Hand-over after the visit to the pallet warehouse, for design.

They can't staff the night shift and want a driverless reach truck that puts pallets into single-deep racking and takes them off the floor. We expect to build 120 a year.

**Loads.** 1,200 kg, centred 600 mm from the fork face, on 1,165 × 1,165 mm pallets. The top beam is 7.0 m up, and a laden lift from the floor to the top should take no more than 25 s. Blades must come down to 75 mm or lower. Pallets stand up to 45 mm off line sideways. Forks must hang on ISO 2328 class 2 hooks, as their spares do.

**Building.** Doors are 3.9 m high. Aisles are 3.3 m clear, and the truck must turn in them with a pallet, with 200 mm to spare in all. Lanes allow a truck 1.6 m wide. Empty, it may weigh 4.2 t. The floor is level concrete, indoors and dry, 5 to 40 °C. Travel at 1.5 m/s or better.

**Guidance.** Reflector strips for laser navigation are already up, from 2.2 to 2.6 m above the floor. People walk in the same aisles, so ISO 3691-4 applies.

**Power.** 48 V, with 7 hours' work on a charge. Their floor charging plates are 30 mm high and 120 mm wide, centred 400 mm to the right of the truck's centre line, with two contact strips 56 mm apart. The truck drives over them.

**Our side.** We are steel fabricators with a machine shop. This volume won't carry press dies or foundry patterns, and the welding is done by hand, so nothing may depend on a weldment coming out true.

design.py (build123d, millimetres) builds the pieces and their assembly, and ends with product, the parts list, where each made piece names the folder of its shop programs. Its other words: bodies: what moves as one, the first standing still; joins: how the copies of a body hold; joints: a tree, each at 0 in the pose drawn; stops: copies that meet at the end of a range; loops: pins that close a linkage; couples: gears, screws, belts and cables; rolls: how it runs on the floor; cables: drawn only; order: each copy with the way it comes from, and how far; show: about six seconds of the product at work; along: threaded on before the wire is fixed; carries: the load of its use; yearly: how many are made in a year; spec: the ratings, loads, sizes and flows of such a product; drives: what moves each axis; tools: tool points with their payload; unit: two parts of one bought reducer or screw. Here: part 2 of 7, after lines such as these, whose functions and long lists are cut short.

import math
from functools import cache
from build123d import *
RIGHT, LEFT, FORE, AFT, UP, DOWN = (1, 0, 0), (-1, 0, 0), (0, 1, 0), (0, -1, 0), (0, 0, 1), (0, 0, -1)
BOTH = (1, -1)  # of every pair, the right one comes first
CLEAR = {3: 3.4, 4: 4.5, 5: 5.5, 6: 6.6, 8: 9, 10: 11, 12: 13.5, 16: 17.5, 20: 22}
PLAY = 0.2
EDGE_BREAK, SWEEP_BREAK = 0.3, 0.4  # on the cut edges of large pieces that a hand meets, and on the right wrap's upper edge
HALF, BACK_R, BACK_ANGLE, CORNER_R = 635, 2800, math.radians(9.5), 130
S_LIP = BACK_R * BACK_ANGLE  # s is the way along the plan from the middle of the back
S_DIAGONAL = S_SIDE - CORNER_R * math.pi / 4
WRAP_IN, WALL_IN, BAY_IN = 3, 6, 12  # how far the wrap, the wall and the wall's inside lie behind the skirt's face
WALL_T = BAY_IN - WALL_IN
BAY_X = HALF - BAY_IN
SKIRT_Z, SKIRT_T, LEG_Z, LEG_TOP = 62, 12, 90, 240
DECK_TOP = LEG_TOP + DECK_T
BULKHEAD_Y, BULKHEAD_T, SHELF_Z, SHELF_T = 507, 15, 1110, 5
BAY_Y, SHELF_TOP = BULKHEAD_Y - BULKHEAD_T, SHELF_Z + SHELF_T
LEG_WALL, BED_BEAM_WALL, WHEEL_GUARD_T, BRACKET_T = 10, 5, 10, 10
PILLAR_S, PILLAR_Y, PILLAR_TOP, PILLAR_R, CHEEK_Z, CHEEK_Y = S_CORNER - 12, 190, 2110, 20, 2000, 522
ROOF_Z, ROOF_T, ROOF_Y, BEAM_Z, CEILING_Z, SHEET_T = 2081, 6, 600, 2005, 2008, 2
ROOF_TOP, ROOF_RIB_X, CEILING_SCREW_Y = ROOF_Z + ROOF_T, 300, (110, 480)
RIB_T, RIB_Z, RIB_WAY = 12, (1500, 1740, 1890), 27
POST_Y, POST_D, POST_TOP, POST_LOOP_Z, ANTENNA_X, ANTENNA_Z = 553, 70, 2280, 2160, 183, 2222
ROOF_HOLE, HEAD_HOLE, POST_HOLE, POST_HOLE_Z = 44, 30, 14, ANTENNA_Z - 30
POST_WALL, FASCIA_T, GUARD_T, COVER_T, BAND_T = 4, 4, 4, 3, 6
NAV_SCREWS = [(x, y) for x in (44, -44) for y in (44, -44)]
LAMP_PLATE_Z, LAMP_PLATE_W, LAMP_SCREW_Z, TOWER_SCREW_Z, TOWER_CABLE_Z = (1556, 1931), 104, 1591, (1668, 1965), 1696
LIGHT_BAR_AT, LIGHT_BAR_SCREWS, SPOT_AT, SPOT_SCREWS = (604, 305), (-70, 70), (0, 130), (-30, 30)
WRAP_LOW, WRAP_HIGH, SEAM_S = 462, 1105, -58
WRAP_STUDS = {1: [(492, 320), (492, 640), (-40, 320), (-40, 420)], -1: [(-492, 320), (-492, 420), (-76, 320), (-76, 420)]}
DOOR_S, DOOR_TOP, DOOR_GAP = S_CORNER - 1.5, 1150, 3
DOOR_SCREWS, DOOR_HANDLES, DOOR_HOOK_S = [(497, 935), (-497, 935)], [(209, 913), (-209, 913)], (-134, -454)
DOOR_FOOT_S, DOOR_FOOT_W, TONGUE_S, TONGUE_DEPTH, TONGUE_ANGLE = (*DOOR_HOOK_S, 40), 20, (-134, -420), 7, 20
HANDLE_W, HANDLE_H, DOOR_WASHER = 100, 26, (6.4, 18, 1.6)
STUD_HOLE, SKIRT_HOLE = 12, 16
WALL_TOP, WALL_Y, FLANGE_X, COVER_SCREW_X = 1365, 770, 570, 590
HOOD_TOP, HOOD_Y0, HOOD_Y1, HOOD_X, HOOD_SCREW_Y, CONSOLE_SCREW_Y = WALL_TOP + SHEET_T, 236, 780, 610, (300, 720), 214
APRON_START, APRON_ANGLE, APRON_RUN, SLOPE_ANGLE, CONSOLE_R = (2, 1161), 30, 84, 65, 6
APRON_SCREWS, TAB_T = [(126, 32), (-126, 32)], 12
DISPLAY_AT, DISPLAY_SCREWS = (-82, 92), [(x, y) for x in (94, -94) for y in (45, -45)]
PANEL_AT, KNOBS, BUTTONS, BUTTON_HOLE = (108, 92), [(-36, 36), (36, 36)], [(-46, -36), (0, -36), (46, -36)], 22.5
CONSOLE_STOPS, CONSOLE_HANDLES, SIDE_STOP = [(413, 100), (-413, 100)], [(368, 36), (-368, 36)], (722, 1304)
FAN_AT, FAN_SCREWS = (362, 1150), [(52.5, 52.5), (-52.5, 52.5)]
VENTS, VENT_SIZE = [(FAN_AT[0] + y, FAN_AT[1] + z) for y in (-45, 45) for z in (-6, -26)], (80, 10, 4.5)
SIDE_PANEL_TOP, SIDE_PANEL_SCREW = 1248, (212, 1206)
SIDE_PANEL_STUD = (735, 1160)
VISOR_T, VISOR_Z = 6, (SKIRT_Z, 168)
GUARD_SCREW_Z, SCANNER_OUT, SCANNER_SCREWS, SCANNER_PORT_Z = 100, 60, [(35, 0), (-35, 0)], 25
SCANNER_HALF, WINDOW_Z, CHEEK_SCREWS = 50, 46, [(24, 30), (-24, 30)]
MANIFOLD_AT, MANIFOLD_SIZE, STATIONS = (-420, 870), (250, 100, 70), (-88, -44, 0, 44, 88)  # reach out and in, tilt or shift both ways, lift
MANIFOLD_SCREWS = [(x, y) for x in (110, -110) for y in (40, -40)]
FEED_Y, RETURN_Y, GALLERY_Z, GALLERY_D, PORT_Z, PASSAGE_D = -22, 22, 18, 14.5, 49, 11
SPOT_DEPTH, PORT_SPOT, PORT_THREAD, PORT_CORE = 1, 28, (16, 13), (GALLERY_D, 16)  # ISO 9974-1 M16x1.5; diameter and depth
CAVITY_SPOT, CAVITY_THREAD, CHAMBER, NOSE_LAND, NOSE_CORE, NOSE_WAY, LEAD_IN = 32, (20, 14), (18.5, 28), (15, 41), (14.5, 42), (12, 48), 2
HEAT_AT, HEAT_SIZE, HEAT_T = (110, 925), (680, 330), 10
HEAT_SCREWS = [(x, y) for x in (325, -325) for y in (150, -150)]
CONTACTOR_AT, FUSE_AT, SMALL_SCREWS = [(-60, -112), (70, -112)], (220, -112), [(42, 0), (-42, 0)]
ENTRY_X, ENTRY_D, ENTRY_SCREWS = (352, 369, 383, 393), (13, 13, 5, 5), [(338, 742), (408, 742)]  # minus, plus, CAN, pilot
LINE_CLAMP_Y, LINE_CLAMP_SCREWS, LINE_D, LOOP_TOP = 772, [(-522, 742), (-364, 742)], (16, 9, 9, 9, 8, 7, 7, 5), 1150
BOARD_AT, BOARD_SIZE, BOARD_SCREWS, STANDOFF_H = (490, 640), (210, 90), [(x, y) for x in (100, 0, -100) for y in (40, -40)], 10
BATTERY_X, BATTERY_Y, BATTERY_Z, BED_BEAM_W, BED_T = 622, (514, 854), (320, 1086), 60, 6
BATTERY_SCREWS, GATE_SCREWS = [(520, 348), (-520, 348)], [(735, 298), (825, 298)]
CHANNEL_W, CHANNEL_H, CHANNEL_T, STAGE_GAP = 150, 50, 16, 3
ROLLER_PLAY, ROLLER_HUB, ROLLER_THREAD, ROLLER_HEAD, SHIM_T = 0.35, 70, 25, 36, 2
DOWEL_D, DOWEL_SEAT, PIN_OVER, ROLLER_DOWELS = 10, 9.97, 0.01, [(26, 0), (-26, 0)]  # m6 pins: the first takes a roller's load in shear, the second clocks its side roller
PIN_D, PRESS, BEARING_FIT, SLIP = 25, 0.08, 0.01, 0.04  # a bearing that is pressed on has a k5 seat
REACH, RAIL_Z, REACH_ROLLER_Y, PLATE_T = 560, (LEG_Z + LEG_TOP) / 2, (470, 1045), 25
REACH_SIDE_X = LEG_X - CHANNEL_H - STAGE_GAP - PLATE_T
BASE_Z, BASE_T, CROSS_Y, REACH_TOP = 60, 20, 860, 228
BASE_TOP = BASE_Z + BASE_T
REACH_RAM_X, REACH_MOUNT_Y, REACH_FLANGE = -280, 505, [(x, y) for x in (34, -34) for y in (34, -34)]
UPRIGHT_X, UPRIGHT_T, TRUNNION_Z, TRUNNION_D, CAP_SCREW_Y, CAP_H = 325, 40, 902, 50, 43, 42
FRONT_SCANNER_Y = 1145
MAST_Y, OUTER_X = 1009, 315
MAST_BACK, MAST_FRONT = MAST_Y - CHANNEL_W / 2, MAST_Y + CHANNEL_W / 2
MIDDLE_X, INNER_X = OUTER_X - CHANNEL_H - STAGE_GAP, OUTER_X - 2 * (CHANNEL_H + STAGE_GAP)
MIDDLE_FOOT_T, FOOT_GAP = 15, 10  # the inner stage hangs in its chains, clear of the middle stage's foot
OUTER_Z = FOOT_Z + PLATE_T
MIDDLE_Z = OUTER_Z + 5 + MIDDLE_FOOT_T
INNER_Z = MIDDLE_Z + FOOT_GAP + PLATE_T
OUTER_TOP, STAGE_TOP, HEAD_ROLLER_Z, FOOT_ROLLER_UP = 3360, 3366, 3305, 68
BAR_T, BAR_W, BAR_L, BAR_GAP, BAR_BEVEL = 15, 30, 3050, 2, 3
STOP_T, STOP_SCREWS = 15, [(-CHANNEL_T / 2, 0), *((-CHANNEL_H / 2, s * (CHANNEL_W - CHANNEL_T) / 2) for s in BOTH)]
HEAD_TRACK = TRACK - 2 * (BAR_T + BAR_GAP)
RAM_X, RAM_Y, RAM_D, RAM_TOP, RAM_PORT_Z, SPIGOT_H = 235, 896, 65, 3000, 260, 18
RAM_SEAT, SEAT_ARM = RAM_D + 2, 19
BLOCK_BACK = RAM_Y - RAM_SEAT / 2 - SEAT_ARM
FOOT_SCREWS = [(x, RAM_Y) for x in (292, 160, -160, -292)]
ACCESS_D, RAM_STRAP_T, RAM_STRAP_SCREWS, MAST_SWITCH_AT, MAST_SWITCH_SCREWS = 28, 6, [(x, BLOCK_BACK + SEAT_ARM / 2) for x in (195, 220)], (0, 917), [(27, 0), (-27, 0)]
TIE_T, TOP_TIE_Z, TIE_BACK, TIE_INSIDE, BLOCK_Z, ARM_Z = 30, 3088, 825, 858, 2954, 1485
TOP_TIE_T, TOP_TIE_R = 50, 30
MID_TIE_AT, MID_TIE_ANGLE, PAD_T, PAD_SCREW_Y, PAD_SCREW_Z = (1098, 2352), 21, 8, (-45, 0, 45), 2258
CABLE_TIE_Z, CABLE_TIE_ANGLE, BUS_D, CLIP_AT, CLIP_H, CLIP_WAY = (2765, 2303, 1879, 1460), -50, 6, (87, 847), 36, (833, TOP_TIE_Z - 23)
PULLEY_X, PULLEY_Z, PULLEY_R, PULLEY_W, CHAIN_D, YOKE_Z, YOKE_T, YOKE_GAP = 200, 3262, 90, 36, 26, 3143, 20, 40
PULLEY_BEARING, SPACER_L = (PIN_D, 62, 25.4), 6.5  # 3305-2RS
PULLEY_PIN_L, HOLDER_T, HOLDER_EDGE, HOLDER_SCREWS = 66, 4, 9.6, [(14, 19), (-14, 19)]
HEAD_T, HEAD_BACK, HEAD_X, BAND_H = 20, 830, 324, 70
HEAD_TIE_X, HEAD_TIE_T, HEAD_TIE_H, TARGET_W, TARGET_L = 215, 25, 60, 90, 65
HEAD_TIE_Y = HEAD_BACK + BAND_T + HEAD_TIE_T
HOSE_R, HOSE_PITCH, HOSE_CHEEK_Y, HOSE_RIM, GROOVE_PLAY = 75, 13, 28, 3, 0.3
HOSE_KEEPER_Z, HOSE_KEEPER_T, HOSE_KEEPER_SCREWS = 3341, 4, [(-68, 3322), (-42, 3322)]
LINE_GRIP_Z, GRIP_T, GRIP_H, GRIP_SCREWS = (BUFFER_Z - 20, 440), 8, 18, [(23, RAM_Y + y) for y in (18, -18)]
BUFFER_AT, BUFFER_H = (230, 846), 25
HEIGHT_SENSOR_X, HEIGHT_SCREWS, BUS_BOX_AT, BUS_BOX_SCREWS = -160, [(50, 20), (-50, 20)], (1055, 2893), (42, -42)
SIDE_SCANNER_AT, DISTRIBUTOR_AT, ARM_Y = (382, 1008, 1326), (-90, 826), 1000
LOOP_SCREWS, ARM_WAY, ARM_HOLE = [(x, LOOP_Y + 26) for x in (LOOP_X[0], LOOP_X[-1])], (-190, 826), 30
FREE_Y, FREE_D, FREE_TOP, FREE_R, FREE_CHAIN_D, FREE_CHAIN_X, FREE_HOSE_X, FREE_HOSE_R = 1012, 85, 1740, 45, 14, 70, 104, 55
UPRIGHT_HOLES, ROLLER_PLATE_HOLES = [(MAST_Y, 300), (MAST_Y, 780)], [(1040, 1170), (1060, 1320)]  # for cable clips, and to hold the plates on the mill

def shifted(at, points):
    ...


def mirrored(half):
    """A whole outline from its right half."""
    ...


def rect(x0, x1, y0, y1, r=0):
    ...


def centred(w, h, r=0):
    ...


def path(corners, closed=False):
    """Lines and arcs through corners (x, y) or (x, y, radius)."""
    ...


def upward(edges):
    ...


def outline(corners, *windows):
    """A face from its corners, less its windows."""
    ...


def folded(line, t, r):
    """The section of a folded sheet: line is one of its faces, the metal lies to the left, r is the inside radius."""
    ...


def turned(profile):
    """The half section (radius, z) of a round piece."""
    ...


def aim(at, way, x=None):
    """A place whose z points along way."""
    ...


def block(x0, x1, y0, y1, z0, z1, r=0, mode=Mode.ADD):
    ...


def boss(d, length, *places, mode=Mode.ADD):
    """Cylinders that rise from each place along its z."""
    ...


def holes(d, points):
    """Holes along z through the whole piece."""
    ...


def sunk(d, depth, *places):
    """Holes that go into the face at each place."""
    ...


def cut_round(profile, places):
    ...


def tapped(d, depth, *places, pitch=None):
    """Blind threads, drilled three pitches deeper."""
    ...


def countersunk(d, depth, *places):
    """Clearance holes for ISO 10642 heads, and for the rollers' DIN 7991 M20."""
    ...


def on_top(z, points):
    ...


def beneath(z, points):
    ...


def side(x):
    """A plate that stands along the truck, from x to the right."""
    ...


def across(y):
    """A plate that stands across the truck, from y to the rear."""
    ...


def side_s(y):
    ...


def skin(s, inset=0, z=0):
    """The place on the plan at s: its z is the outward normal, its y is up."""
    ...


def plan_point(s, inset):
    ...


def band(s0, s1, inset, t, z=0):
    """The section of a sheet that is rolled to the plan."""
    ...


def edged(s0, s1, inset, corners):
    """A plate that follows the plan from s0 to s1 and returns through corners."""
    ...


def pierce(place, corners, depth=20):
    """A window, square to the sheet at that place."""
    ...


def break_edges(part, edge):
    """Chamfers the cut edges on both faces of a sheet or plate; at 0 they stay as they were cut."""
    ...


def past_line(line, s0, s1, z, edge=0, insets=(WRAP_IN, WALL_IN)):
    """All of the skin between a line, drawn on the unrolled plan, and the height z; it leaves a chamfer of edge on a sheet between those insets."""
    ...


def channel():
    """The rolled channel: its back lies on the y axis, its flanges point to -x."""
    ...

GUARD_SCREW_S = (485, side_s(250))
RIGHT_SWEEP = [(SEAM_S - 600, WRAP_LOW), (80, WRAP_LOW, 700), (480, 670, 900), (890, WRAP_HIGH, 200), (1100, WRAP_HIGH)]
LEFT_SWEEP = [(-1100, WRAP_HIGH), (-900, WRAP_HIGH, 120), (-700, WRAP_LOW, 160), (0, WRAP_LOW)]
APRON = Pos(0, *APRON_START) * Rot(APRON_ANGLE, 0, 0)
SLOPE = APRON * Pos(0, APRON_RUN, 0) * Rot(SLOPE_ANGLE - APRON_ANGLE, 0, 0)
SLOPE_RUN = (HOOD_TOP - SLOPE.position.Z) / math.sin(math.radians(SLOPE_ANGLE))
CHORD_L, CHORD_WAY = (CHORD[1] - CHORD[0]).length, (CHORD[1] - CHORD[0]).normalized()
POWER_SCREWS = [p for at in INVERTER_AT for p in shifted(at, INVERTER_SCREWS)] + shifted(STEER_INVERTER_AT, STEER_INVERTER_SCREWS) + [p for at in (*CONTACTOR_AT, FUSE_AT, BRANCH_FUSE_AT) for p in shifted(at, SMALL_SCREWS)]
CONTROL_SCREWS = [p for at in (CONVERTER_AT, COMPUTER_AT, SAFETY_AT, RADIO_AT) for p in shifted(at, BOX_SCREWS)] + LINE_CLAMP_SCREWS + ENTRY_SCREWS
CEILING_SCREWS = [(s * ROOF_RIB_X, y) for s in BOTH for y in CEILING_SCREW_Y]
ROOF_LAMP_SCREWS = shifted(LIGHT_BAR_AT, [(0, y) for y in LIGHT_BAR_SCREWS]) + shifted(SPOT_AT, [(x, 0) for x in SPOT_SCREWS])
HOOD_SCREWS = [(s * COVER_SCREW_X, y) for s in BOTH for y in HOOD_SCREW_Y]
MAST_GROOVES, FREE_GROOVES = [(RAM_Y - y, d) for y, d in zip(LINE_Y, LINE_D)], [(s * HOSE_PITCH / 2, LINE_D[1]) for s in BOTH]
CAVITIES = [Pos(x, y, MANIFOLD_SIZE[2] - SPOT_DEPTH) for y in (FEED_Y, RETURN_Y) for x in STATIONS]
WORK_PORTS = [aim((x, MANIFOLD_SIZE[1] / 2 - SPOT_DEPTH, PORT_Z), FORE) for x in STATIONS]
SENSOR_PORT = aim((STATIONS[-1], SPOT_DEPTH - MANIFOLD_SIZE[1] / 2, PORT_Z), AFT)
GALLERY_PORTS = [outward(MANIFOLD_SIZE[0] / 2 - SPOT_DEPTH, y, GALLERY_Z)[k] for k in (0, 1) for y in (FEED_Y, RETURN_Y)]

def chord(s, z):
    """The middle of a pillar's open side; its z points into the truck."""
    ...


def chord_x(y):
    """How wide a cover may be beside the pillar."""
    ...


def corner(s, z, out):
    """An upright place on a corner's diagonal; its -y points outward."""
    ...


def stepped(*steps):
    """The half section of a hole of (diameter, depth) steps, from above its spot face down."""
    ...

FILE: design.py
def make_manifold():
    """Valve block. Each work port is drilled through the chambers of two stepped cavities: the lower one's nose opens to the pressure gallery, the upper one's to the return gallery.
    Every mouth is spot faced; a nose seal passes the cross hole in the wider chamber and meets its land by a 30 degree lead-in"""
    w, h, d = MANIFOLD_SIZE
    land, mouth = NOSE_LAND[0] / 2, NOSE_LAND[0] / 2 + LEAD_IN * math.tan(math.radians(30))
    with BuildPart() as p:
        block(-w / 2, w / 2, -h / 2, h / 2, 0, d)
        cut_round(stepped((PORT_SPOT, 0), PORT_THREAD, (GALLERY_D, w / 2)), GALLERY_PORTS)
        cut_round(stepped((CAVITY_SPOT, 0), CAVITY_THREAD, CHAMBER, NOSE_LAND, NOSE_CORE, NOSE_WAY), CAVITIES)
        cut_round([(0, -CHAMBER[1]), (mouth, -CHAMBER[1]), (land, -CHAMBER[1] - LEAD_IN), (0, -CHAMBER[1] - LEAD_IN)], CAVITIES)
        for places in (WORK_PORTS, [SENSOR_PORT]):
            cut_round(stepped((PORT_SPOT, 0), PORT_THREAD, PORT_CORE, (PASSAGE_D, abs(places[0].position.Y - FEED_Y))), places)
        holes(CLEAR[8], MANIFOLD_SCREWS)
    return p.part


def make_heat_plate():
    with BuildPart() as p:
        extrude(outline(centred(*HEAT_SIZE, 10)), amount=HEAT_T)
        holes(CLEAR[8], HEAT_SCREWS)
        holes(6, POWER_SCREWS)
    return p.part


def make_shelf():
    """Carries the controls above the battery"""
    with BuildPart() as p:
        extrude(outline(rect(-BAY_X, BAY_X, BAY_Y, HOOD_Y1 - 4)), amount=SHELF_T)
        holes(5, CONTROL_SCREWS)
        holes(3, shifted(BOARD_AT, BOARD_SCREWS))
    return p.part


def make_driver_board():
    with BuildPart() as p:
        extrude(outline(centred(*BOARD_SIZE)), amount=1.6)
        holes(3.2, BOARD_SCREWS)
    return p.part


def make_bed_beam():
    with BuildPart() as p:
        h = BATTERY_Z[0] - LEG_TOP
        extrude(outline(centred(BED_BEAM_W, h, BED_BEAM_WALL + 3), centred(BED_BEAM_W - 2 * BED_BEAM_WALL, h - 2 * BED_BEAM_WALL, 3)), amount=BATTERY_X + 1, both=True)
    return p.part


def make_bed_end():
    with BuildPart() as p:
        extrude(outline(rect(BULKHEAD_Y + 3, BATTERY_Y[1] + BED_T, LEG_TOP, BATTERY_Z[0] - 2)), amount=BED_T)
        holes(6, GATE_SCREWS)
    return p.part


def make_bed_front():
    with BuildPart() as p:
        extrude(outline(mirrored([(BATTERY_X + 1, LEG_TOP), (BATTERY_X + 1, 370, 10)])), amount=BED_T)
        holes(CLEAR[10], BATTERY_SCREWS)
    return p.part


def battery_stop():
    return outline([(685, 278), (878, 278, 8), (878, 366, 6), (775, 366, 130)])


def make_battery_stop():
    with BuildPart() as p:
        extrude(battery_stop(), amount=BED_T)
    return p.part


def make_battery_gate(edge=EDGE_BREAK):
    """The left stop comes off, and the battery slides out"""
    with BuildPart() as p:
        extrude(battery_stop(), amount=BED_T)
        break_edges(p.part, edge)
        holes(CLEAR[6], GATE_SCREWS)
    return p.part


def make_reach_mount():
    with BuildPart() as p:
        extrude(outline([(-58, -58, 10), (58, -58, 10), (58, LEG_TOP - RAIL_Z), (-58, LEG_TOP - RAIL_Z)]), amount=PLATE_T)
        holes(63, [(0, 0)])
        holes(10, REACH_FLANGE)
    return p.part


# ---------------------------------------------------------------- pillars, roof and covers

@cache
def make_right_pillar(edge=EDGE_BREAK):
    """A rolled corner from the deck to the roof, with a lip for the door and a cheek at its head."""
    with BuildPart() as p:
        extrude(band(S_LIP + 2, side_s(CHEEK_Y), WALL_IN, WALL_T, DECK_TOP), amount=PILLAR_TOP - DECK_TOP)
        pierce(skin(PILLAR_S, WALL_IN), [(-80, DOOR_TOP), (0, DOOR_TOP), (0, PILLAR_TOP + PLAY, PILLAR_R), (PILLAR_R + 2, PILLAR_TOP + PLAY), (PILLAR_R + 2, PILLAR_TOP + 9), (-80, PILLAR_TOP + 9)])
        pierce(side(HALF), [(PILLAR_Y, 0), (600, 0), (600, PILLAR_TOP), (CHEEK_Y, PILLAR_TOP), (CHEEK_Y - 62, CHEEK_Z), (PILLAR_Y, CHEEK_Z, 20)], 14)
        break_edges(p.part, edge)
        sunk(6, 9, skin(DOOR_SCREWS[0][0], WALL_IN, DOOR_SCREWS[0][1]))
        sunk(STUD_HOLE, 9, *(skin(abs(s), WALL_IN, z) for s, z in {(abs(s), z) for studs in WRAP_STUDS.values() for s, z in studs if abs(s) > S_LIP}))
        sunk(6, 9, *(skin(S_DIAGONAL, WALL_IN, z) for z in (LAMP_SCREW_Z, *TOWER_SCREW_Z)))
        sunk(12, 9, skin(S_DIAGONAL, WALL_IN, TOWER_CABLE_Z))
    return p.part


def make_left_pillar(edge=EDGE_BREAK):
    with BuildPart() as p:
        add(make_right_pillar(edge))
        mirror(about=Plane.YZ, mode=Mode.REPLACE)
    return p.part


def make_pillar_rib():
    """Stiffens a pillar, guides its cables and takes a screw of its cover."""
    with BuildPart() as p:
        extrude(edged(PILLAR_S, side_s(PILLAR_Y), BAY_IN, []), amount=RIB_T)
        for s in BOTH:
            extrude(chord(1, RIB_T / 2) * Rot(90, 0, 0) * outline(rect(s * RIB_WAY - 11, s * RIB_WAY + 11, -15, 15, 6)), amount=RIB_T, both=True, mode=Mode.SUBTRACT)
        tapped(6, 12, chord(1, RIB_T / 2))
    return p.part


def make_pillar_cover(edge=EDGE_BREAK):
    with BuildPart() as p:
        extrude(outline(rect(2 - CHORD_L / 2, CHORD_L / 2 - 4, HOOD_TOP + 2, CEILING_Z - 2, 2)), amount=SHEET_T)
        break_edges(p.part, edge)
        holes(CLEAR[6], [(0, z) for z in RIB_Z])
    return p.part


@cache
def make_right_wall():
    """The side of the motor bay, which runs on over the battery."""
    with BuildPart() as p:
        extrude(Plane.XZ.offset(-WALL_Y) * folded([(HALF - WALL_IN, DECK_TOP), (HALF - WALL_IN, WALL_TOP), (FLANGE_X, WALL_TOP)], WALL_T, 10), amount=WALL_Y - PILLAR_Y)
        pierce(side(HALF), rect(BULKHEAD_Y, 900, 0, SHELF_Z))
        for at in VENTS:
            pierce(side(HALF), shifted(at, centred(*VENT_SIZE)))
        sunk(6, 9, side(HALF - WALL_IN) * Pos(*SIDE_PANEL_SCREW))
        sunk(STUD_HOLE, 9, side(HALF - WALL_IN) * Pos(*SIDE_PANEL_STUD))
        sunk(BUTTON_HOLE, 9, side(HALF - WALL_IN) * Pos(*SIDE_STOP))
        sunk(4, 9, *(side(HALF - WALL_IN) * Pos(*at) for at in shifted(FAN_AT, FAN_SCREWS)))
        sunk(6, 9, *on_top(WALL_TOP, [(COVER_SCREW_X, y) for y in (CONSOLE_SCREW_Y, *HOOD_SCREW_Y)]))
    return p.part


def make_left_wall():
    with BuildPart() as p:
        add(make_right_wall())
        mirror(about=Plane.YZ, mode=Mode.REPLACE)
    return p.part


def make_side_panel(edge=EDGE_BREAK):
    """Lies on a wall, from the wrap's edge up to the seam under the stop button."""
    (s0, z0, _), (s1, z1, r) = RIGHT_SWEEP[2:4]
    knee = s1 - side_s(0)
    foot = SHELF_Z - (knee - PILLAR_Y) * (z1 - z0) / (s1 - s0)
    rim = [(PILLAR_Y, foot, 2), (knee, SHELF_Z, r), (WALL_Y, SHELF_Z, 3), (WALL_Y, SIDE_PANEL_TOP, 3), (PILLAR_Y + 40, SIDE_PANEL_TOP, 70), (PILLAR_Y, SIDE_PANEL_TOP - 36, 6)]
    with BuildPart() as p:
        extrude(outline(rim, *(shifted(at, centred(*VENT_SIZE)) for at in VENTS)), amount=SHEET_T)
        break_edges(p.part, edge)
        holes(CLEAR[6], [SIDE_PANEL_SCREW])
    return p.part


def make_roof_beam(edge=EDGE_BREAK):
    with BuildPart() as p:
        extrude(band(-PILLAR_S, PILLAR_S, WALL_IN, WALL_T, BEAM_Z), amount=ROOF_TOP - BEAM_Z)
        break_edges(p.part, edge)
    return p.part


def roof_front(inset):
    return [(BAY_X - 6, 462 - inset), (330, ROOF_Y - 8 - inset), (-330, ROOF_Y - 8 - inset), (6 - BAY_X, 462 - inset)]


def make_roof_fascia(edge=EDGE_BREAK):
    with BuildPart() as p:
        extrude(folded(roof_front(0), FASCIA_T, 400), amount=ROOF_Z - BEAM_Z)
        break_edges(p.part, edge)
    return p.part


def make_roof_plate(edge=EDGE_BREAK):
    end = side_s(470)
    with BuildPart() as p:
        extrude(edged(-end, end, BAY_IN, [(332, ROOF_Y, 410), (-332, ROOF_Y, 410)]), amount=ROOF_T)
        break_edges(p.part, edge)
        holes(ROOF_HOLE, [(0, POST_Y)])
    return p.part


def make_roof_rib():
    with BuildPart() as p:
        z = CEILING_Z + SHEET_T
        extrude(outline(rect(45, 545, z, ROOF_Z), rect(170, 420, z + 18, ROOF_Z - 18, 15)), amount=RIB_T)
        tapped(6, 14, *(aim((y, z, RIB_T / 2), AFT) for y in CEILING_SCREW_Y))
    return p.part


def make_ceiling():
    s = PILLAR_S - 8
    with BuildPart() as p:
        right = [(chord_x(PILLAR_Y) - 2, PILLAR_Y), (BAY_X - 2, PILLAR_Y + 6), (BAY_X - 2, 452), (326, ROOF_Y - 15, 390)]
        extrude(edged(-s, s, BAY_IN + 2, mirrored(right)), amount=SHEET_T)
        holes(CLEAR[6], CEILING_SCREWS)
        holes(CLEAR[5], ROOF_LAMP_SCREWS)
        holes(14, [SPOT_AT])
    return p.part


def make_scanner_post():
    with BuildPart() as p:
        boss(POST_D, POST_TOP - ROOF_TOP)
        holes(POST_D - 2 * POST_WALL, [(0, 0)])
        sunk(POST_HOLE, POST_D + 2, aim((POST_D / 2, 0, POST_HOLE_Z - ROOF_TOP), RIGHT))
        sunk(POST_HOLE, POST_D / 2, aim((POST_D / 2, 0, POST_LOOP_Z - ROOF_TOP), RIGHT))
    return p.part


def make_antenna_bar(edge=EDGE_BREAK):
    with BuildPart() as p:
        extrude(outline(mirrored([(50, -45, 40), (75, -22, 20), (ANTENNA_X + 32, -22, 12), (ANTENNA_X + 32, 22, 12), (75, 22, 20), (50, 45, 40)])), amount=6)
        break_edges(p.part, edge)
        holes(POST_D + 0.4, [(0, 0)])
        holes(16, [(s * ANTENNA_X, 0) for s in BOTH])
    return p.part


def make_scanner_plate():
    with BuildPart() as p:
        extrude(outline(centred(136, 136, 20)), amount=6)
        holes(CLEAR[6], NAV_SCREWS)
        holes(HEAD_HOLE, [(0, 0)])
    return p.part


def make_lamp_plate(edge=EDGE_BREAK):
    """The plate behind a signal tower."""
    with BuildPart() as p:
        s0, s1 = S_DIAGONAL - LAMP_PLATE_W / 2, S_DIAGONAL + LAMP_PLATE_W / 2
        extrude(band(s0, s1, WRAP_IN, WALL_IN - WRAP_IN, LAMP_PLATE_Z[0]), amount=LAMP_PLATE_Z[1] - LAMP_PLATE_Z[0])
        for s, way in ((s0, 1), (s1, -1)):
            for z, rise in zip(LAMP_PLATE_Z, BOTH):
                pierce(skin(s + 7 * way, WRAP_IN, z), [(-7.3 * way, 20 * rise), (-7.3 * way, -0.3 * rise, 16), (13 * way, -0.3 * rise), (13 * way, -5 * rise), (-12 * way, -5 * rise), (-12 * way, 20 * rise)], 8)
        break_edges(p.part, edge)
        sunk(CLEAR[6], 6, *(skin(S_DIAGONAL, WRAP_IN, z) for z in (LAMP_SCREW_Z, TOWER_SCREW_Z[0])))
        sunk(12, 6, skin(S_DIAGONAL, WRAP_IN, TOWER_CABLE_Z))
    return p.part


def make_right_wrap(edge=EDGE_BREAK):
    """The white skin that sweeps up from the back to the side."""
    s0, s1 = SEAM_S + 0.5, side_s(BULKHEAD_Y)
    with BuildPart() as p:
        extrude(band(s0, s1, WRAP_IN, WALL_IN - WRAP_IN, LEG_TOP), amount=WRAP_HIGH + 20 - LEG_TOP)
        break_edges(p.part, edge)
        add(past_line(RIGHT_SWEEP, s0 - 10, s1 + 10, WRAP_HIGH + 60, edge and SWEEP_BREAK), mode=Mode.SUBTRACT)
    return p.part


def make_left_wrap(edge=EDGE_BREAK):
    s0, s1 = -side_s(BULKHEAD_Y), SEAM_S - 0.5
    with BuildPart() as p:
        extrude(band(s0, s1, WRAP_IN, WALL_IN - WRAP_IN, LEG_TOP), amount=WRAP_HIGH + 20 - LEG_TOP)
        break_edges(p.part, edge)
        add(past_line(LEFT_SWEEP, s0 - 10, s1 + 10, WRAP_HIGH + 60, edge), mode=Mode.SUBTRACT)
    return p.part


def make_wrap_post():
    """Backs the seam of the wraps and the foot of the door"""
    with BuildPart() as p:
        extrude(outline([(-34, DECK_TOP), (34, DECK_TOP), (34, 500, 8), (-34, 500, 8)]), amount=6)
        holes(STUD_HOLE, [(s - SEAM_S, z) for studs in WRAP_STUDS.values() for s, z in studs if abs(s) < S_LIP])
    return p.part


def make_door(edge=EDGE_BREAK):
    """The lift-off door of the motor bay; it stands on the wraps' edge by three feet, which line up its screw holes."""
    edges = [-DOOR_S - 10, *sorted(s + k * DOOR_FOOT_W / 2 for s in DOOR_FOOT_S for k in BOTH), DOOR_S + 10]
    with BuildPart() as p:
        extrude(band(-DOOR_S, DOOR_S, WRAP_IN, WALL_IN - WRAP_IN, WRAP_LOW - 20), amount=DOOR_TOP - WRAP_LOW + 20)
        for z in range(556, 610, 12):
            for s in (-120, -38):
                pierce(skin(s, WRAP_IN, z), centred(76, 5, 2.4))
        break_edges(p.part, edge)
        add(past_line(shifted((0, 0.05), RIGHT_SWEEP), edges[0], edges[-1], WRAP_LOW - 60), mode=Mode.SUBTRACT)
        for s0, s1 in zip(edges[::2], edges[1::2]):
            add(past_line(shifted((0, DOOR_GAP + 1), RIGHT_SWEEP), s0, s1, WRAP_LOW - 60, edge), mode=Mode.SUBTRACT)
        for s, z in DOOR_HANDLES:
            pierce(skin(s, WRAP_IN, z), centred(HANDLE_W + 0.6, HANDLE_H + 0.6, 3))
        sunk(8, 6, *(skin(s, WRAP_IN, z) for s, z in DOOR_SCREWS))
    return p.part


def make_door_hook():
    with BuildPart() as p:
        extrude(outline(rect(-13, 13, WRAP_LOW - 12, WRAP_LOW + 20, 4)), amount=3)
    return p.part


def make_door_tongue():
    """Welded inside the door, it reaches down behind the wrap, which the hooks hold from outside"""
    knee = WRAP_LOW + 8
    lead = (knee - WRAP_LOW + TONGUE_DEPTH) * math.tan(math.radians(TONGUE_ANGLE))
    with BuildPart() as p:
        extrude(Plane.YZ * folded([(WRAP_LOW + 36, 0), (knee, 0), (WRAP_LOW - TONGUE_DEPTH, -lead)], COVER_T, COVER_T), amount=13, both=True)
    return p.part


def make_sill():
    """Closes the gap between the door and the console's apron."""
    slope = math.tan(math.radians(APRON_ANGLE))
    top = [(s, APRON_START[1] - 4 + slope * (plan_point(s, WALL_IN)[1] - APRON_START[0])) for s in range(-550, 551, 22)]
    with BuildPart() as p:
        extrude(band(-PILLAR_S, PILLAR_S, WALL_IN, FASCIA_T, DOOR_TOP - 25), amount=80)
        add(past_line(top, -528, 528, DOOR_TOP + 90), mode=Mode.SUBTRACT)
        for s in BOTH:
            pierce(skin(s * (S_LIP + 1), WALL_IN), rect(*sorted((0, s * 80)), DOOR_TOP - 40, DOOR_TOP + 0.5))
    return p.part


def make_sill_tab():
    """Stands inside the sill and takes a screw of the apron"""
    x, run = APRON_SCREWS[0]
    under = lambda v: tuple((APRON * Pos(0, v, -SHEET_T)).position)[1:]
    y, foot = plan_point(x + TAB_T / 2, WALL_IN + FASCIA_T)[1], DOOR_TOP - 15
    with BuildPart() as p:
        extrude(outline([(y, foot), (y + 18, foot, 10), (under(run + 16)[0] + 8, foot + 22, 10), under(run + 16), under(run - 14), (y, APRON_START[1] - 2)]), amount=TAB_T)
        tapped(6, 12, side(x - TAB_T / 2).inverse() * APRON * Pos(x, run, -SHEET_T))
    return p.part


def make_console(edge=EDGE_BREAK):
    """Apron, sloping panel and top in one sheet, cut to pass between the pillars."""
    knee, crest = SLOPE.position, (SLOPE * Pos(0, SLOPE_RUN, 0)).position
    rise = 1 / math.cos(math.radians(APRON_ANGLE))
    with BuildPart() as p:
        extrude(Plane.YZ * folded([(HOOD_Y0 - 2, HOOD_TOP), (crest.Y, crest.Z), (knee.Y, knee.Z), APRON_START], SHEET_T, CONSOLE_R), amount=HOOD_X, both=True)
        low, high = chord_x(knee.Y - 4), chord_x(crest.Y - 4)
        back = [(x, (y - APRON_START[0]) * rise) for x, y in (plan_point(s, WRAP_IN) for s in (0, 260, PILLAR_S - 3))]
        arc = Edge.make_three_point_arc((-back[2][0], back[2][1]), back[0], back[2])
        extrude(APRON * upward([arc, *path([back[2], (back[2][0], -30), (-back[2][0], -30), (-back[2][0], back[2][1])])]), amount=4, both=True, mode=Mode.SUBTRACT)
        for s in BOTH:
            beside = lambda points: [(s * x, y) for x, y in points]
            pierce(APRON, beside([(back[2][0], -30), (back[2][0], APRON_RUN - 16), (low, APRON_RUN - 4), (low, APRON_RUN + 6), (700, APRON_RUN + 6), (700, -30)]), 7)
            pierce(SLOPE, beside([(low, -2), (low, 12), (high, SLOPE_RUN - 14), (high, SLOPE_RUN + 2), (700, SLOPE_RUN + 2), (700, -2)]), 9)
            pierce(Pos(0, 0, HOOD_TOP), beside([(high, crest.Y - 5), (high, crest.Y + 12), (chord_x(PILLAR_Y - 8) - 4, PILLAR_Y - 8), (HOOD_X + 1, PILLAR_Y + 2), (700, PILLAR_Y + 2), (700, crest.Y - 5)]), 9)
        break_edges(p.part, edge)
        pierce(SLOPE * Pos(*DISPLAY_AT), centred(171, 113, 4), 5)
        for at in CONSOLE_HANDLES:
            pierce(SLOPE * Pos(*at), centred(HANDLE_W + 0.6, HANDLE_H + 0.6, 3), 5)
        sunk(BUTTON_HOLE, 4, *(SLOPE * Pos(*at) for at in CONSOLE_STOPS + shifted(PANEL_AT, KNOBS + BUTTONS)))
        sunk(CLEAR[4], 4, *(SLOPE * Pos(*at) for at in shifted(DISPLAY_AT, DISPLAY_SCREWS)))
        sunk(CLEAR[6], 4, *(APRON * Pos(*at) for at in APRON_SCREWS), *on_top(HOOD_TOP, [(s * COVER_SCREW_X, CONSOLE_SCREW_Y) for s in BOTH]))
    return p.part


def make_button_plate():
    with BuildPart() as p:
        extrude(outline(centred(152, 136, 5)), amount=SHEET_T)
        holes(BUTTON_HOLE, KNOBS + BUTTONS)
    return p.part


def make_hood(edge=EDGE_BREAK):
    """The lid of the control shelf; the mast's lines and the battery's leads pass by the notches in its front."""
    with BuildPart() as p:
        extrude(Plane.YZ * folded([(HOOD_Y1, SHELF_Z), (HOOD_Y1, HOOD_TOP), (HOOD_Y0, HOOD_TOP)], SHEET_T, 6), amount=HOOD_X, both=True)
        for (x0, _), (x1, _) in (LINE_CLAMP_SCREWS, ENTRY_SCREWS):
            pierce(across(HOOD_Y1), rect(x0 - 2, x1 + 2, SHELF_Z - 20, SHELF_Z + 75, 10), 5)
        break_edges(p.part, edge)
        sunk(CLEAR[6], 4, *on_top(HOOD_TOP, HOOD_SCREWS))
    return p.part


def visor():
    tail, nose = plan_point(side_s(390), -8), plan_point(345, -8)
    return edged(345, side_s(390), 0, [tail, (768, -82, 105), nose])


def make_upper_visor(edge=EDGE_BREAK):
    with BuildPart() as p:
        extrude(visor(), amount=VISOR_T)
        break_edges(p.part, edge)
    return p.part


def make_lower_visor(edge=EDGE_BREAK):
    """The scanner stands on it."""
    with BuildPart() as p:
        extrude(visor(), amount=VISOR_T)
        break_edges(p.part, edge)
        holes(CLEAR[6], [tuple((corner(1, 0, SCANNER_OUT) * Pos(*at)).position)[:2] for at in SCANNER_SCREWS])
    return p.part


def make_guard_back():
    """Hugs the skirt's corner; drawn about its middle height, so that it turns over for the left."""
    h = VISOR_Z[1] - VISOR_Z[0] - VISOR_T
    with BuildPart() as p:
        extrude(band(S_LIP + 1, side_s(280), -GUARD_T, GUARD_T, -h / 2), amount=h)
        middle = VISOR_Z[1] - h / 2
        sunk(CLEAR[10], 6, *(skin(s, -4, k * (GUARD_SCREW_Z - middle)) for s in GUARD_SCREW_S for k in BOTH))
        sunk(SKIRT_HOLE, 8, *(skin(S_DIAGONAL, -4, k * (SCANNER_PORT_Z - h / 2)) for k in BOTH))
    return p.part

def make_guard_cheek():
    """Holds a scanner by its side, and stays below its window, so that it sees along both faces of the truck."""
    with BuildPart() as p:
        extrude(outline([(-45, 0), (SCANNER_HALF, 0), (SCANNER_HALF, WINDOW_Z - 2, 6), (-45, WINDOW_Z - 2, 10)]), amount=GUARD_T)
        holes(CLEAR[5], CHEEK_SCREWS)
    return p.part


# ---------------------------------------------------------------- reach carriage

def make_reach_base(edge=EDGE_BREAK):
    x = REACH_SIDE_X + PLATE_T
    with BuildPart() as p:
        extrude(outline(mirrored([(200, 720, 60), (380, 560, 60), (380, 420, 15), (x, 420), (x, 1115), (75, 1115, 15), (75, FRONT_SCANNER_Y + 55, 20)])), amount=BASE_T)
        break_edges(p.part, edge)
        holes(12, FOOT_SCREWS)
        holes(ACCESS_D, mirrored([(RAM_X, RAM_Y)]))  # a ram's foot screw drops through
        countersunk(6, BASE_T, *beneath(0, shifted((0, FRONT_SCANNER_Y), SCANNER_SCREWS)))
    return p.part


def roller_holes(points, turn=0):
    """Countersunk on both faces, so that one plate serves either side, each between its two dowels."""
    countersunk(20, PLATE_T, *on_top(PLATE_T, points), *beneath(0, points))
    sunk(DOWEL_SEAT, PLATE_T, *(at * Rot(0, 0, turn) * Pos(*dowel) for at in on_top(PLATE_T, points) for dowel in ROLLER_DOWELS))


def web_holes(*places):
    """A roller's screw and dowels in the web of an upright."""
    countersunk(20, CHANNEL_T, *places)
    sunk(DOWEL_SEAT, CHANNEL_T + 1, *(at * Pos(*dowel) for at in places for dowel in ROLLER_DOWELS))


def make_reach_side():
    with BuildPart() as p:
        extrude(outline([(420, BASE_TOP), (1115, BASE_TOP), (1115, REACH_TOP, 30), (420, REACH_TOP, 30)]), amount=PLATE_T)
        roller_holes([(y, RAIL_Z) for y in REACH_ROLLER_Y], 90)
    return p.part


def make_reach_cross_plate():
    with BuildPart() as p:
        extrude(outline(rect(-REACH_SIDE_X, REACH_SIDE_X, BASE_TOP, REACH_TOP)), amount=PLATE_T)
        holes(CLEAR[16], [(REACH_RAM_X, RAIL_Z)])
    return p.part


def make_reach_upright(edge=EDGE_BREAK):
    """Holds the mast by a trunnion."""
    with BuildPart() as p:
        extrude(outline([(CROSS_Y, BASE_TOP), (1075, BASE_TOP), (MAST_Y + 60, TRUNNION_Z), (MAST_Y - 60, TRUNNION_Z), (CROSS_Y, REACH_TOP, 100)]), amount=UPRIGHT_T)
        break_edges(p.part, edge)
        holes(TRUNNION_D, [(MAST_Y, TRUNNION_Z)])
        holes(CLEAR[6], UPRIGHT_HOLES)
        holes(22, [(REACH_ROLLER_Y[1], RAIL_Z)])  # lets the driver at the front roller's screw
        tapped(12, 26, *(aim((MAST_Y + s * CAP_SCREW_Y, TRUNNION_Z, UPRIGHT_T / 2), FORE) for s in BOTH))
    return p.part


def make_trunnion_cap():
    """It stands 1 mm off the upright, so that its screws clamp the trunnion."""
    with BuildPart() as p:
        extrude(outline(mirrored([(60, 1), (60, CAP_H, 5)])), amount=UPRIGHT_T)
        holes(TRUNNION_D, [(0, 0)])
        sunk(CLEAR[12], CAP_H, *(aim((s * CAP_SCREW_Y, CAP_H, UPRIGHT_T / 2), FORE) for s in BOTH))
    return p.part


def make_reach_gusset():
    with BuildPart() as p:
        x = UPRIGHT_X + UPRIGHT_T
        extrude(outline([(x, BASE_TOP), (REACH_SIDE_X, BASE_TOP), (REACH_SIDE_X, REACH_TOP), (x + 15, 430), (x, 430)]), amount=20)
    return p.part


def make_roller_shim():
    """Picked from 0.5 to 4 mm, it sets a roller's side play in the weldment as it came out."""
    with BuildPart() as p:
        boss(ROLLER_HUB, SHIM_T)
        holes(21, [(0, 0)])
        holes(CLEAR[DOWEL_D], ROLLER_DOWELS)
    return p.part


def make_foot_shim():
    """Picked so that the mast's foot and its trunnions bear together."""
    with BuildPart() as p:
        extrude(outline(rect(140, OUTER_X, CROSS_Y + 12, MAST_FRONT, 8)), amount=SHIM_T)
        holes(CLEAR[12], FOOT_SCREWS[:2])
        holes(ACCESS_D, [(RAM_X, RAM_Y)])
    return p.part


def make_pulley_spacer():
    """One on each side of a pulley's bearing."""
    r = PIN_D / 2 + 0.1
    with BuildPart() as p:
        revolve(turned([(r + 0.5, 0), (17, 0), (17, SPACER_L), (r + 0.5, SPACER_L), (r, SPACER_L - 0.5), (r, 0.5)]), Axis.Z)
    return p.part


def pin(length, fit):
    r = (PIN_D + fit) / 2
    return turned([(0, 0), (r - 1, 0), (r, 1), (r, length - 1), (r - 1, length), (0, length)])


def make_pulley_pin():
    """Slides through cheeks and bearing, whose inner ring stands still; the pin holder lies in its groove."""
    r, groove = PIN_D / 2 + 1, (PULLEY_PIN_L - 0.1, PULLEY_PIN_L + HOLDER_T + 0.1)
    with BuildPart() as p:
        revolve(pin(PULLEY_PIN_L + HOLDER_T + 4, -SLIP), Axis.Z)
        revolve(turned(rect(HOLDER_EDGE - 0.1, r, *groove)), Axis.Z, mode=Mode.SUBTRACT)
    return p.part


def make_pin_holder():
    """Drawn about the pulley pin that it holds."""
    with BuildPart() as p:
        extrude(outline(rect(-23, 23, HOLDER_EDGE, 28, 3)), amount=HOLDER_T)
        holes(CLEAR[6], HOLDER_SCREWS)
    return p.part


# ---------------------------------------------------------------- mast

def make_outer_upright():
    with BuildPart() as p:
        extrude(channel(), amount=OUTER_TOP - OUTER_Z)
        web_holes(aim((0, 0, HEAD_ROLLER_Z - OUTER_Z), RIGHT, UP))
        sunk(8, CHANNEL_T + 1, *(aim((0, y, PAD_SCREW_Z - OUTER_Z), RIGHT) for y in PAD_SCREW_Y))
    return p.part


def make_middle_upright():
    with BuildPart() as p:
        extrude(channel(), amount=STAGE_TOP - MIDDLE_Z)
        web_holes(aim((-CHANNEL_T, 0, FOOT_ROLLER_UP), LEFT, FORE), aim((0, 0, HEAD_ROLLER_Z - MIDDLE_Z), RIGHT, UP))
    return p.part


def make_inner_upright():
    with BuildPart() as p:
        extrude(channel(), amount=STAGE_TOP - INNER_Z)
        web_holes(aim((-CHANNEL_T, 0, FOOT_ROLLER_UP), LEFT, FORE))
        tapped(8, 24, *on_top(STAGE_TOP - INNER_Z, STOP_SCREWS))
    return p.part


def make_carriage_stop():
    """Shuts the top of an inner upright 12 mm above the upper roller at full free lift, so that a carriage that lands on a beam stays in the mast"""
    with BuildPart() as p:
        block(-CHANNEL_H, 0, -CHANNEL_W / 2, CHANNEL_W / 2, 0, STOP_T)
        holes(CLEAR[8], STOP_SCREWS)
    return p.part


def track_section():
    x, y = BAR_W / 2, BAR_T / 2
    return [(x, -y), (x, y), (BAR_BEVEL - x, y), (-x, y - BAR_BEVEL), (-x, BAR_BEVEL - y), (BAR_BEVEL - x, -y)]


def make_track_bar():
    """Two bars on a channel's back make the I-section of a moving stage. They are clamped to a gauge bar of the track's width,
    and bevelled at the root: a weld of 4 mm throat then stands out 3 mm, clear of roller and flange"""
    with BuildPart() as p:
        extrude(outline(track_section()), amount=BAR_L)
    return p.part


def make_outer_foot():
    """Notched under the inner stage's chain anchors"""
    with BuildPart() as p:
        extrude(outline(mirrored([(OUTER_X, CROSS_Y + 12, 8), (OUTER_X, MAST_FRONT)])), amount=PLATE_T)
        for x in (s * (PULLEY_X - PULLEY_R) for s in BOTH):
            block(x - 18, x + 18, CROSS_Y - 10, RAM_Y + 18, 0, PLATE_T, 12, Mode.SUBTRACT)
        holes(CLEAR[12], FOOT_SCREWS)
        holes(5, shifted(MAST_SWITCH_AT, MAST_SWITCH_SCREWS))
        countersunk(12, PLATE_T, *beneath(0, [(s * RAM_X, RAM_Y) for s in BOTH]))
    return p.part


def make_trunnion():
    with BuildPart() as p:
        boss(TRUNNION_D, UPRIGHT_X + UPRIGHT_T + 2 - OUTER_X)
    return p.part


def make_top_tie(edge=EDGE_BREAK):
    """The outer stage's head; a clip beneath it holds the bus cable."""
    x, front = OUTER_X + TIE_T, MAST_FRONT - 6
    with BuildPart() as p:
        extrude(outline([(x, TIE_BACK, 55), (x, front, 8), (OUTER_X, front), (OUTER_X, TIE_INSIDE, TOP_TIE_R), (-OUTER_X, TIE_INSIDE, TOP_TIE_R), (-OUTER_X, front),
                         (-x, front, 8), (-x, 945, 10), (-420, 915, 12), (-420, 860, 12), (-300, TIE_BACK, 40)]), amount=TOP_TIE_T)
        break_edges(p.part, edge)
        tapped(8, 16, *on_top(TOP_TIE_T, [(s * BUFFER_AT[0], BUFFER_AT[1]) for s in BOTH]))
        tapped(6, 14, *(aim((HEIGHT_SENSOR_X + x, TIE_BACK, TOP_TIE_T / 2), AFT) for x, _ in HEIGHT_SCREWS))
        tapped(5, 12, *beneath(0, [CLIP_AT]))
    return p.part


def make_hose_clamp():
    """Carries a grip of the lines over the mast, on the outer and on the inner stage; it lies beside them, so that a hose goes in with its ends on."""
    x = GRIP_SCREWS[0][0]
    with BuildPart() as p:
        extrude(outline([(x - 11, TIE_INSIDE), (x + 11, TIE_INSIDE), (x + 11, 929, 4), (x - 11, 929, 4)]), amount=GRIP_T)
        holes(5, GRIP_SCREWS)
    return p.part


def make_loop_bracket():
    """The loops from the hood hang beside it"""
    x, y = LOOP_SCREWS[1]
    with BuildPart() as p:
        extrude(outline([(x - 12, y - 14, 8), (-OUTER_X, y - 14), (-OUTER_X, y + 16), (x - 12, y + 16, 8)]), amount=GRIP_T)
        holes(5, LOOP_SCREWS)
    return p.part


def make_anchor_block(edge=EDGE_BREAK):
    """Steadies a ram's head, in a seat that is open inward, and takes the pull of a main chain."""
    with BuildPart() as p:
        extrude(outline([(180, BLOCK_BACK, 4), (OUTER_X + TIE_T, BLOCK_BACK, 70), (OUTER_X + TIE_T, 1020, 6), (OUTER_X, 1020), (OUTER_X, MAST_BACK - 4, 2.5), (272, MAST_BACK - 4), (272, 912), (180, 912, 8)]), amount=TIE_T)
        holes(RAM_SEAT, [(RAM_X, RAM_Y)])
        block(170, RAM_X, RAM_Y - RAM_SEAT / 2, MAST_BACK, 0, TIE_T, mode=Mode.SUBTRACT)
        break_edges(p.part, edge)
        holes(CLEAR[16], [(PULLEY_X + PULLEY_R, RAM_Y)])
        holes(8, RAM_STRAP_SCREWS)
    return p.part


def make_ram_strap():
    """Shuts that seat from below; with it off, a ram comes out of the standing mast"""
    with BuildPart() as p:
        extrude(outline(rect(183, RAM_X - 4, BLOCK_BACK, RAM_Y + 22, 4)), amount=RAM_STRAP_T)
        holes(RAM_SEAT, [(RAM_X, RAM_Y)])
        holes(CLEAR[8], RAM_STRAP_SCREWS)
    return p.part


def make_anchor_web():
    with BuildPart() as p:
        extrude(outline([(185, BLOCK_Z + TIE_T), (270, BLOCK_Z + TIE_T), (270, TOP_TIE_Z), (135, TOP_TIE_Z)]), amount=10)
    return p.part


def make_mid_tie(edge=EDGE_BREAK):
    """The sloping tie round the middle of the mast, wider in its middle; its ends stay behind the uprights' front, clear of the tilted and shifted carriers."""
    x, end = OUTER_X + PAD_T, -25
    with BuildPart() as p:
        extrude(outline(mirrored([(x + TIE_T, -320, 150), (x + TIE_T, end, 10), (x, end), (x, -275, 110), (170, -275, 80), (90, -260, 80)])), amount=TIE_T)
        break_edges(p.part, edge)
    return p.part


def make_tie_pad(edge=EDGE_BREAK):
    with BuildPart() as p:
        extrude(outline(rect(948, MAST_FRONT - 4, 2238, 2420, 8)), amount=PAD_T)
        break_edges(p.part, edge)
        holes(CLEAR[8], [(MAST_Y + y, PAD_SCREW_Z) for y in PAD_SCREW_Y])
    return p.part


def make_hose_arm(edge=EDGE_BREAK):
    """Carries the oil distributor and leads the lift hose to it, by a hole that passes its union nut."""
    with BuildPart() as p:
        extrude(outline([(-580, ARM_Y - 30, 10), (-OUTER_X - TIE_T, ARM_Y - 30, 15), (-OUTER_X - TIE_T, 798, 60), (-20, 798, 10), (-20, TIE_INSIDE - 4, 10), (-OUTER_X, TIE_INSIDE - 4, 15),
                         (-OUTER_X, ARM_Y + 30), (-580, ARM_Y + 30, 10)]), amount=TIE_T)
        break_edges(p.part, edge)
        holes(ARM_HOLE, [ARM_WAY])
        holes(6, shifted(DISTRIBUTOR_AT, SMALL_SCREWS))
    return p.part


def make_scanner_shelf():
    with BuildPart() as p:
        extrude(outline([(OUTER_X - SIDE_SCANNER_AT[0], -55), (55, -55, 15), (55, 55, 15), (OUTER_X - SIDE_SCANNER_AT[0], 55)]), amount=VISOR_T)
        holes(CLEAR[6], SCANNER_SCREWS)
    return p.part


def make_sensor_pad():
    with BuildPart() as p:
        extrude(outline(centred(46, 110, 4)), amount=10)
        holes(5, [(0, y) for y in BUS_BOX_SCREWS])
    return p.part


def make_middle_foot():
    with BuildPart() as p:
        extrude(outline(rect(-MIDDLE_X, MIDDLE_X, MAST_BACK, MAST_FRONT)), amount=MIDDLE_FOOT_T)
    return p.part


def head_line():
    return mirrored([(HEAD_X, 985), (HEAD_X, 890), (240, HEAD_BACK)])


def make_head_plate(edge=EDGE_BREAK):
    """The middle stage's head, with windows through which the inner stage's foot is lowered, and a target that stays over the height sensor as the laden mast leans.
    It is welded onto the rear flange, web and rear track bar of each upright, 6 mm throat"""
    web, track = MIDDLE_X - CHANNEL_T + 1, MAST_Y - HEAD_TRACK / 2 - 1
    inside = mirrored([(26, MAST_BACK - 3, 3), (26, 862, 6), (145, 862, 6), (145, MAST_BACK - 4), (MIDDLE_X - CHANNEL_H + 1, MAST_BACK - 4, 3),
                       (MIDDLE_X - CHANNEL_H + 1, MAST_BACK + CHANNEL_T - 1), (web, MAST_BACK + CHANNEL_T - 1, 2), (web, track), (302, track, 3), (302, 985)])
    outside = [(x, y, r) for (x, y), r in zip(head_line(), (0, 18, 18, 18, 18, 0))]
    with BuildPart() as p:
        extrude(outline(inside[:10] + outside + inside[10:]), amount=HEAD_T)
        block(HEIGHT_SENSOR_X - TARGET_W / 2, HEIGHT_SENSOR_X + TARGET_W / 2, HEAD_BACK - TARGET_L, HEAD_BACK + 20, 0, HEAD_T, 8)
        break_edges(p.part, edge)
        holes(12, [(s * BUFFER_AT[0], BUFFER_AT[1]) for s in BOTH])
    return p.part


def make_head_band(edge=EDGE_BREAK):
    with BuildPart() as p:
        extrude(folded(head_line()[::-1], BAND_T, 12), amount=BAND_H)
        break_edges(p.part, edge)
        sunk(CLEAR[5], BAND_T + 1, *(aim((x, HEAD_BACK, z - STAGE_TOP + BAND_H), AFT) for x, z in HOSE_KEEPER_SCREWS))
    return p.part


def make_head_tie():
    """The middle stage's upper cross tie, behind the band; it bridges the head plate's windows"""
    with BuildPart() as p:
        block(-HEAD_TIE_X, HEAD_TIE_X, STAGE_TOP - HEAD_TIE_H, STAGE_TOP, 0, HEAD_TIE_T)
        holes(CLEAR[6], HOSE_KEEPER_SCREWS)
    return p.part


def make_hose_keeper():
    """Reaches from the head tie over the hose pulley, and keeps the lines in their grooves"""
    (x0, z), (x1, _) = HOSE_KEEPER_SCREWS
    y, top = HEAD_TIE_Y, HOSE_KEEPER_Z + HOSE_KEEPER_T
    with BuildPart() as p:
        extrude(Plane.YZ.offset(x0 - 8) * folded([(RAM_Y + HOSE_CHEEK_Y, top), (y, top), (y, z - 12)], HOSE_KEEPER_T, HOSE_KEEPER_T), amount=x1 - x0 + 16)
        sunk(5, HOSE_KEEPER_T + 1, *(aim((x, y, z), AFT) for x, z in HOSE_KEEPER_SCREWS))
    return p.part


def make_yoke_cheek():
    with BuildPart() as p:
        extrude(outline(rect(PULLEY_X - 35, RAM_X + 25, YOKE_Z + YOKE_T, STAGE_TOP)), amount=10)
        holes(PIN_D, [(PULLEY_X, PULLEY_Z)])
        holes(6, shifted((PULLEY_X, PULLEY_Z), HOLDER_SCREWS))
    return p.part


def make_yoke_floor():
    """A main ram pushes here, under its pulley. Its tongue is bevel welded to the upright's rear flange"""
    x, flange, back, front = PULLEY_X - 35, MIDDLE_X - CHANNEL_H, RAM_Y - YOKE_GAP / 2 - 10, RAM_Y + YOKE_GAP / 2 + 10
    with BuildPart() as p:
        extrude(outline([(x, back), (MIDDLE_X, back), (MIDDLE_X, MAST_BACK), (flange, MAST_BACK), (flange, front, 5), (x, front)]), amount=YOKE_T)
        holes(PIN_D, [(RAM_X, RAM_Y)])
        sunk(8, 22, aim((RAM_X, back, YOKE_T / 2), AFT))
    return p.part


def make_hose_cheek():
    with BuildPart() as p:
        extrude(outline(mirrored([(24, PULLEY_Z - 28, 20), (24, STAGE_TOP)])), amount=6)
        holes(PIN_D, [(0, PULLEY_Z)])
        holes(6, shifted((0, PULLEY_Z), HOLDER_SCREWS))
    return p.part


def chain_pulley(tread, flange, width):
    """A flanged wheel for leaf chain, with a shouldered seat for its bearing."""
    seat, w, depth = PULLEY_BEARING[1] / 2 - 0.01, PULLEY_W / 2, PULLEY_BEARING[2] / 2
    return turned([(seat - 3, -w), (flange, -w), (flange, -width / 2), (tread, -width / 2), (tread, width / 2), (flange, width / 2), (flange, w), (seat + 1, w), (seat, w - 1), (seat, -depth), (seat - 3, -depth)])


def make_main_pulley():
    with BuildPart() as p:
        revolve(chain_pulley(PULLEY_R - CHAIN_D / 2, PULLEY_R, CHAIN_D + 2), Axis.Z)
    return p.part


def make_free_pulley():
    with BuildPart() as p:
        revolve(chain_pulley(FREE_R - FREE_CHAIN_D / 2, FREE_R + 2, CHAIN_D + 2), Axis.Z)
    return p.part


def hose_wheel(r, w, rim=()):
    """The corners of a hose pulley's half section."""
    bore, edge = PIN_D / 2 + 0.12, r + HOSE_RIM
    return [(bore + 0.5, -w), (edge, -w), *rim, (edge, w), (bore + 0.5, w), (bore, w - 0.5), (bore, 0.5 - w)]


def hose_pulley(r, w, lines):
    """A wheel with a round groove for each line (z, diameter), whose walls rise past the line's middle."""
    rim, edge = [], r + HOSE_RIM
    for z, d in sorted(lines):
        g = d / 2 + GROOVE_PLAY
        rim += [(edge, z - g), (r - d / 2, z - g, g), (r - d / 2, z + g, g), (edge, z + g)]
    return turned(hose_wheel(r, w, rim))


def make_mast_hose_pulley():
    with BuildPart() as p:
        revolve(hose_pulley(HOSE_R, HOSE_CHEEK_Y - 1, MAST_GROOVES), Axis.Z)
    return p.part


def make_free_hose_pulley():
    with BuildPart() as p:
        revolve(hose_pulley(FREE_HOSE_R, HOSE_PITCH + 1, FREE_GROOVES), Axis.Z)
    return p.part


def make_inner_foot():
    """Two tongues take the main chains; the notch between them passes the hose clamp."""
    x = PULLEY_X - PULLEY_R
    with BuildPart() as p:
        extrude(outline([(INNER_X, MAST_BACK), (INNER_X, MAST_FRONT), (-INNER_X, MAST_FRONT), (-INNER_X, MAST_BACK), (-x - 26, MAST_BACK, 5), (-x - 26, 870, 10), (21 - x, 870, 10), (21 - x, MAST_BACK, 5),
                         (x - 21, MAST_BACK, 5), (x - 21, 870, 10), (x + 26, 870, 10), (x + 26, MAST_BACK, 5)]), amount=PLATE_T)
        holes(CLEAR[16], [(s * x, RAM_Y) for s in BOTH])
        countersunk(12, PLATE_T, *beneath(0, [(0, FREE_Y)]))
    return p.part
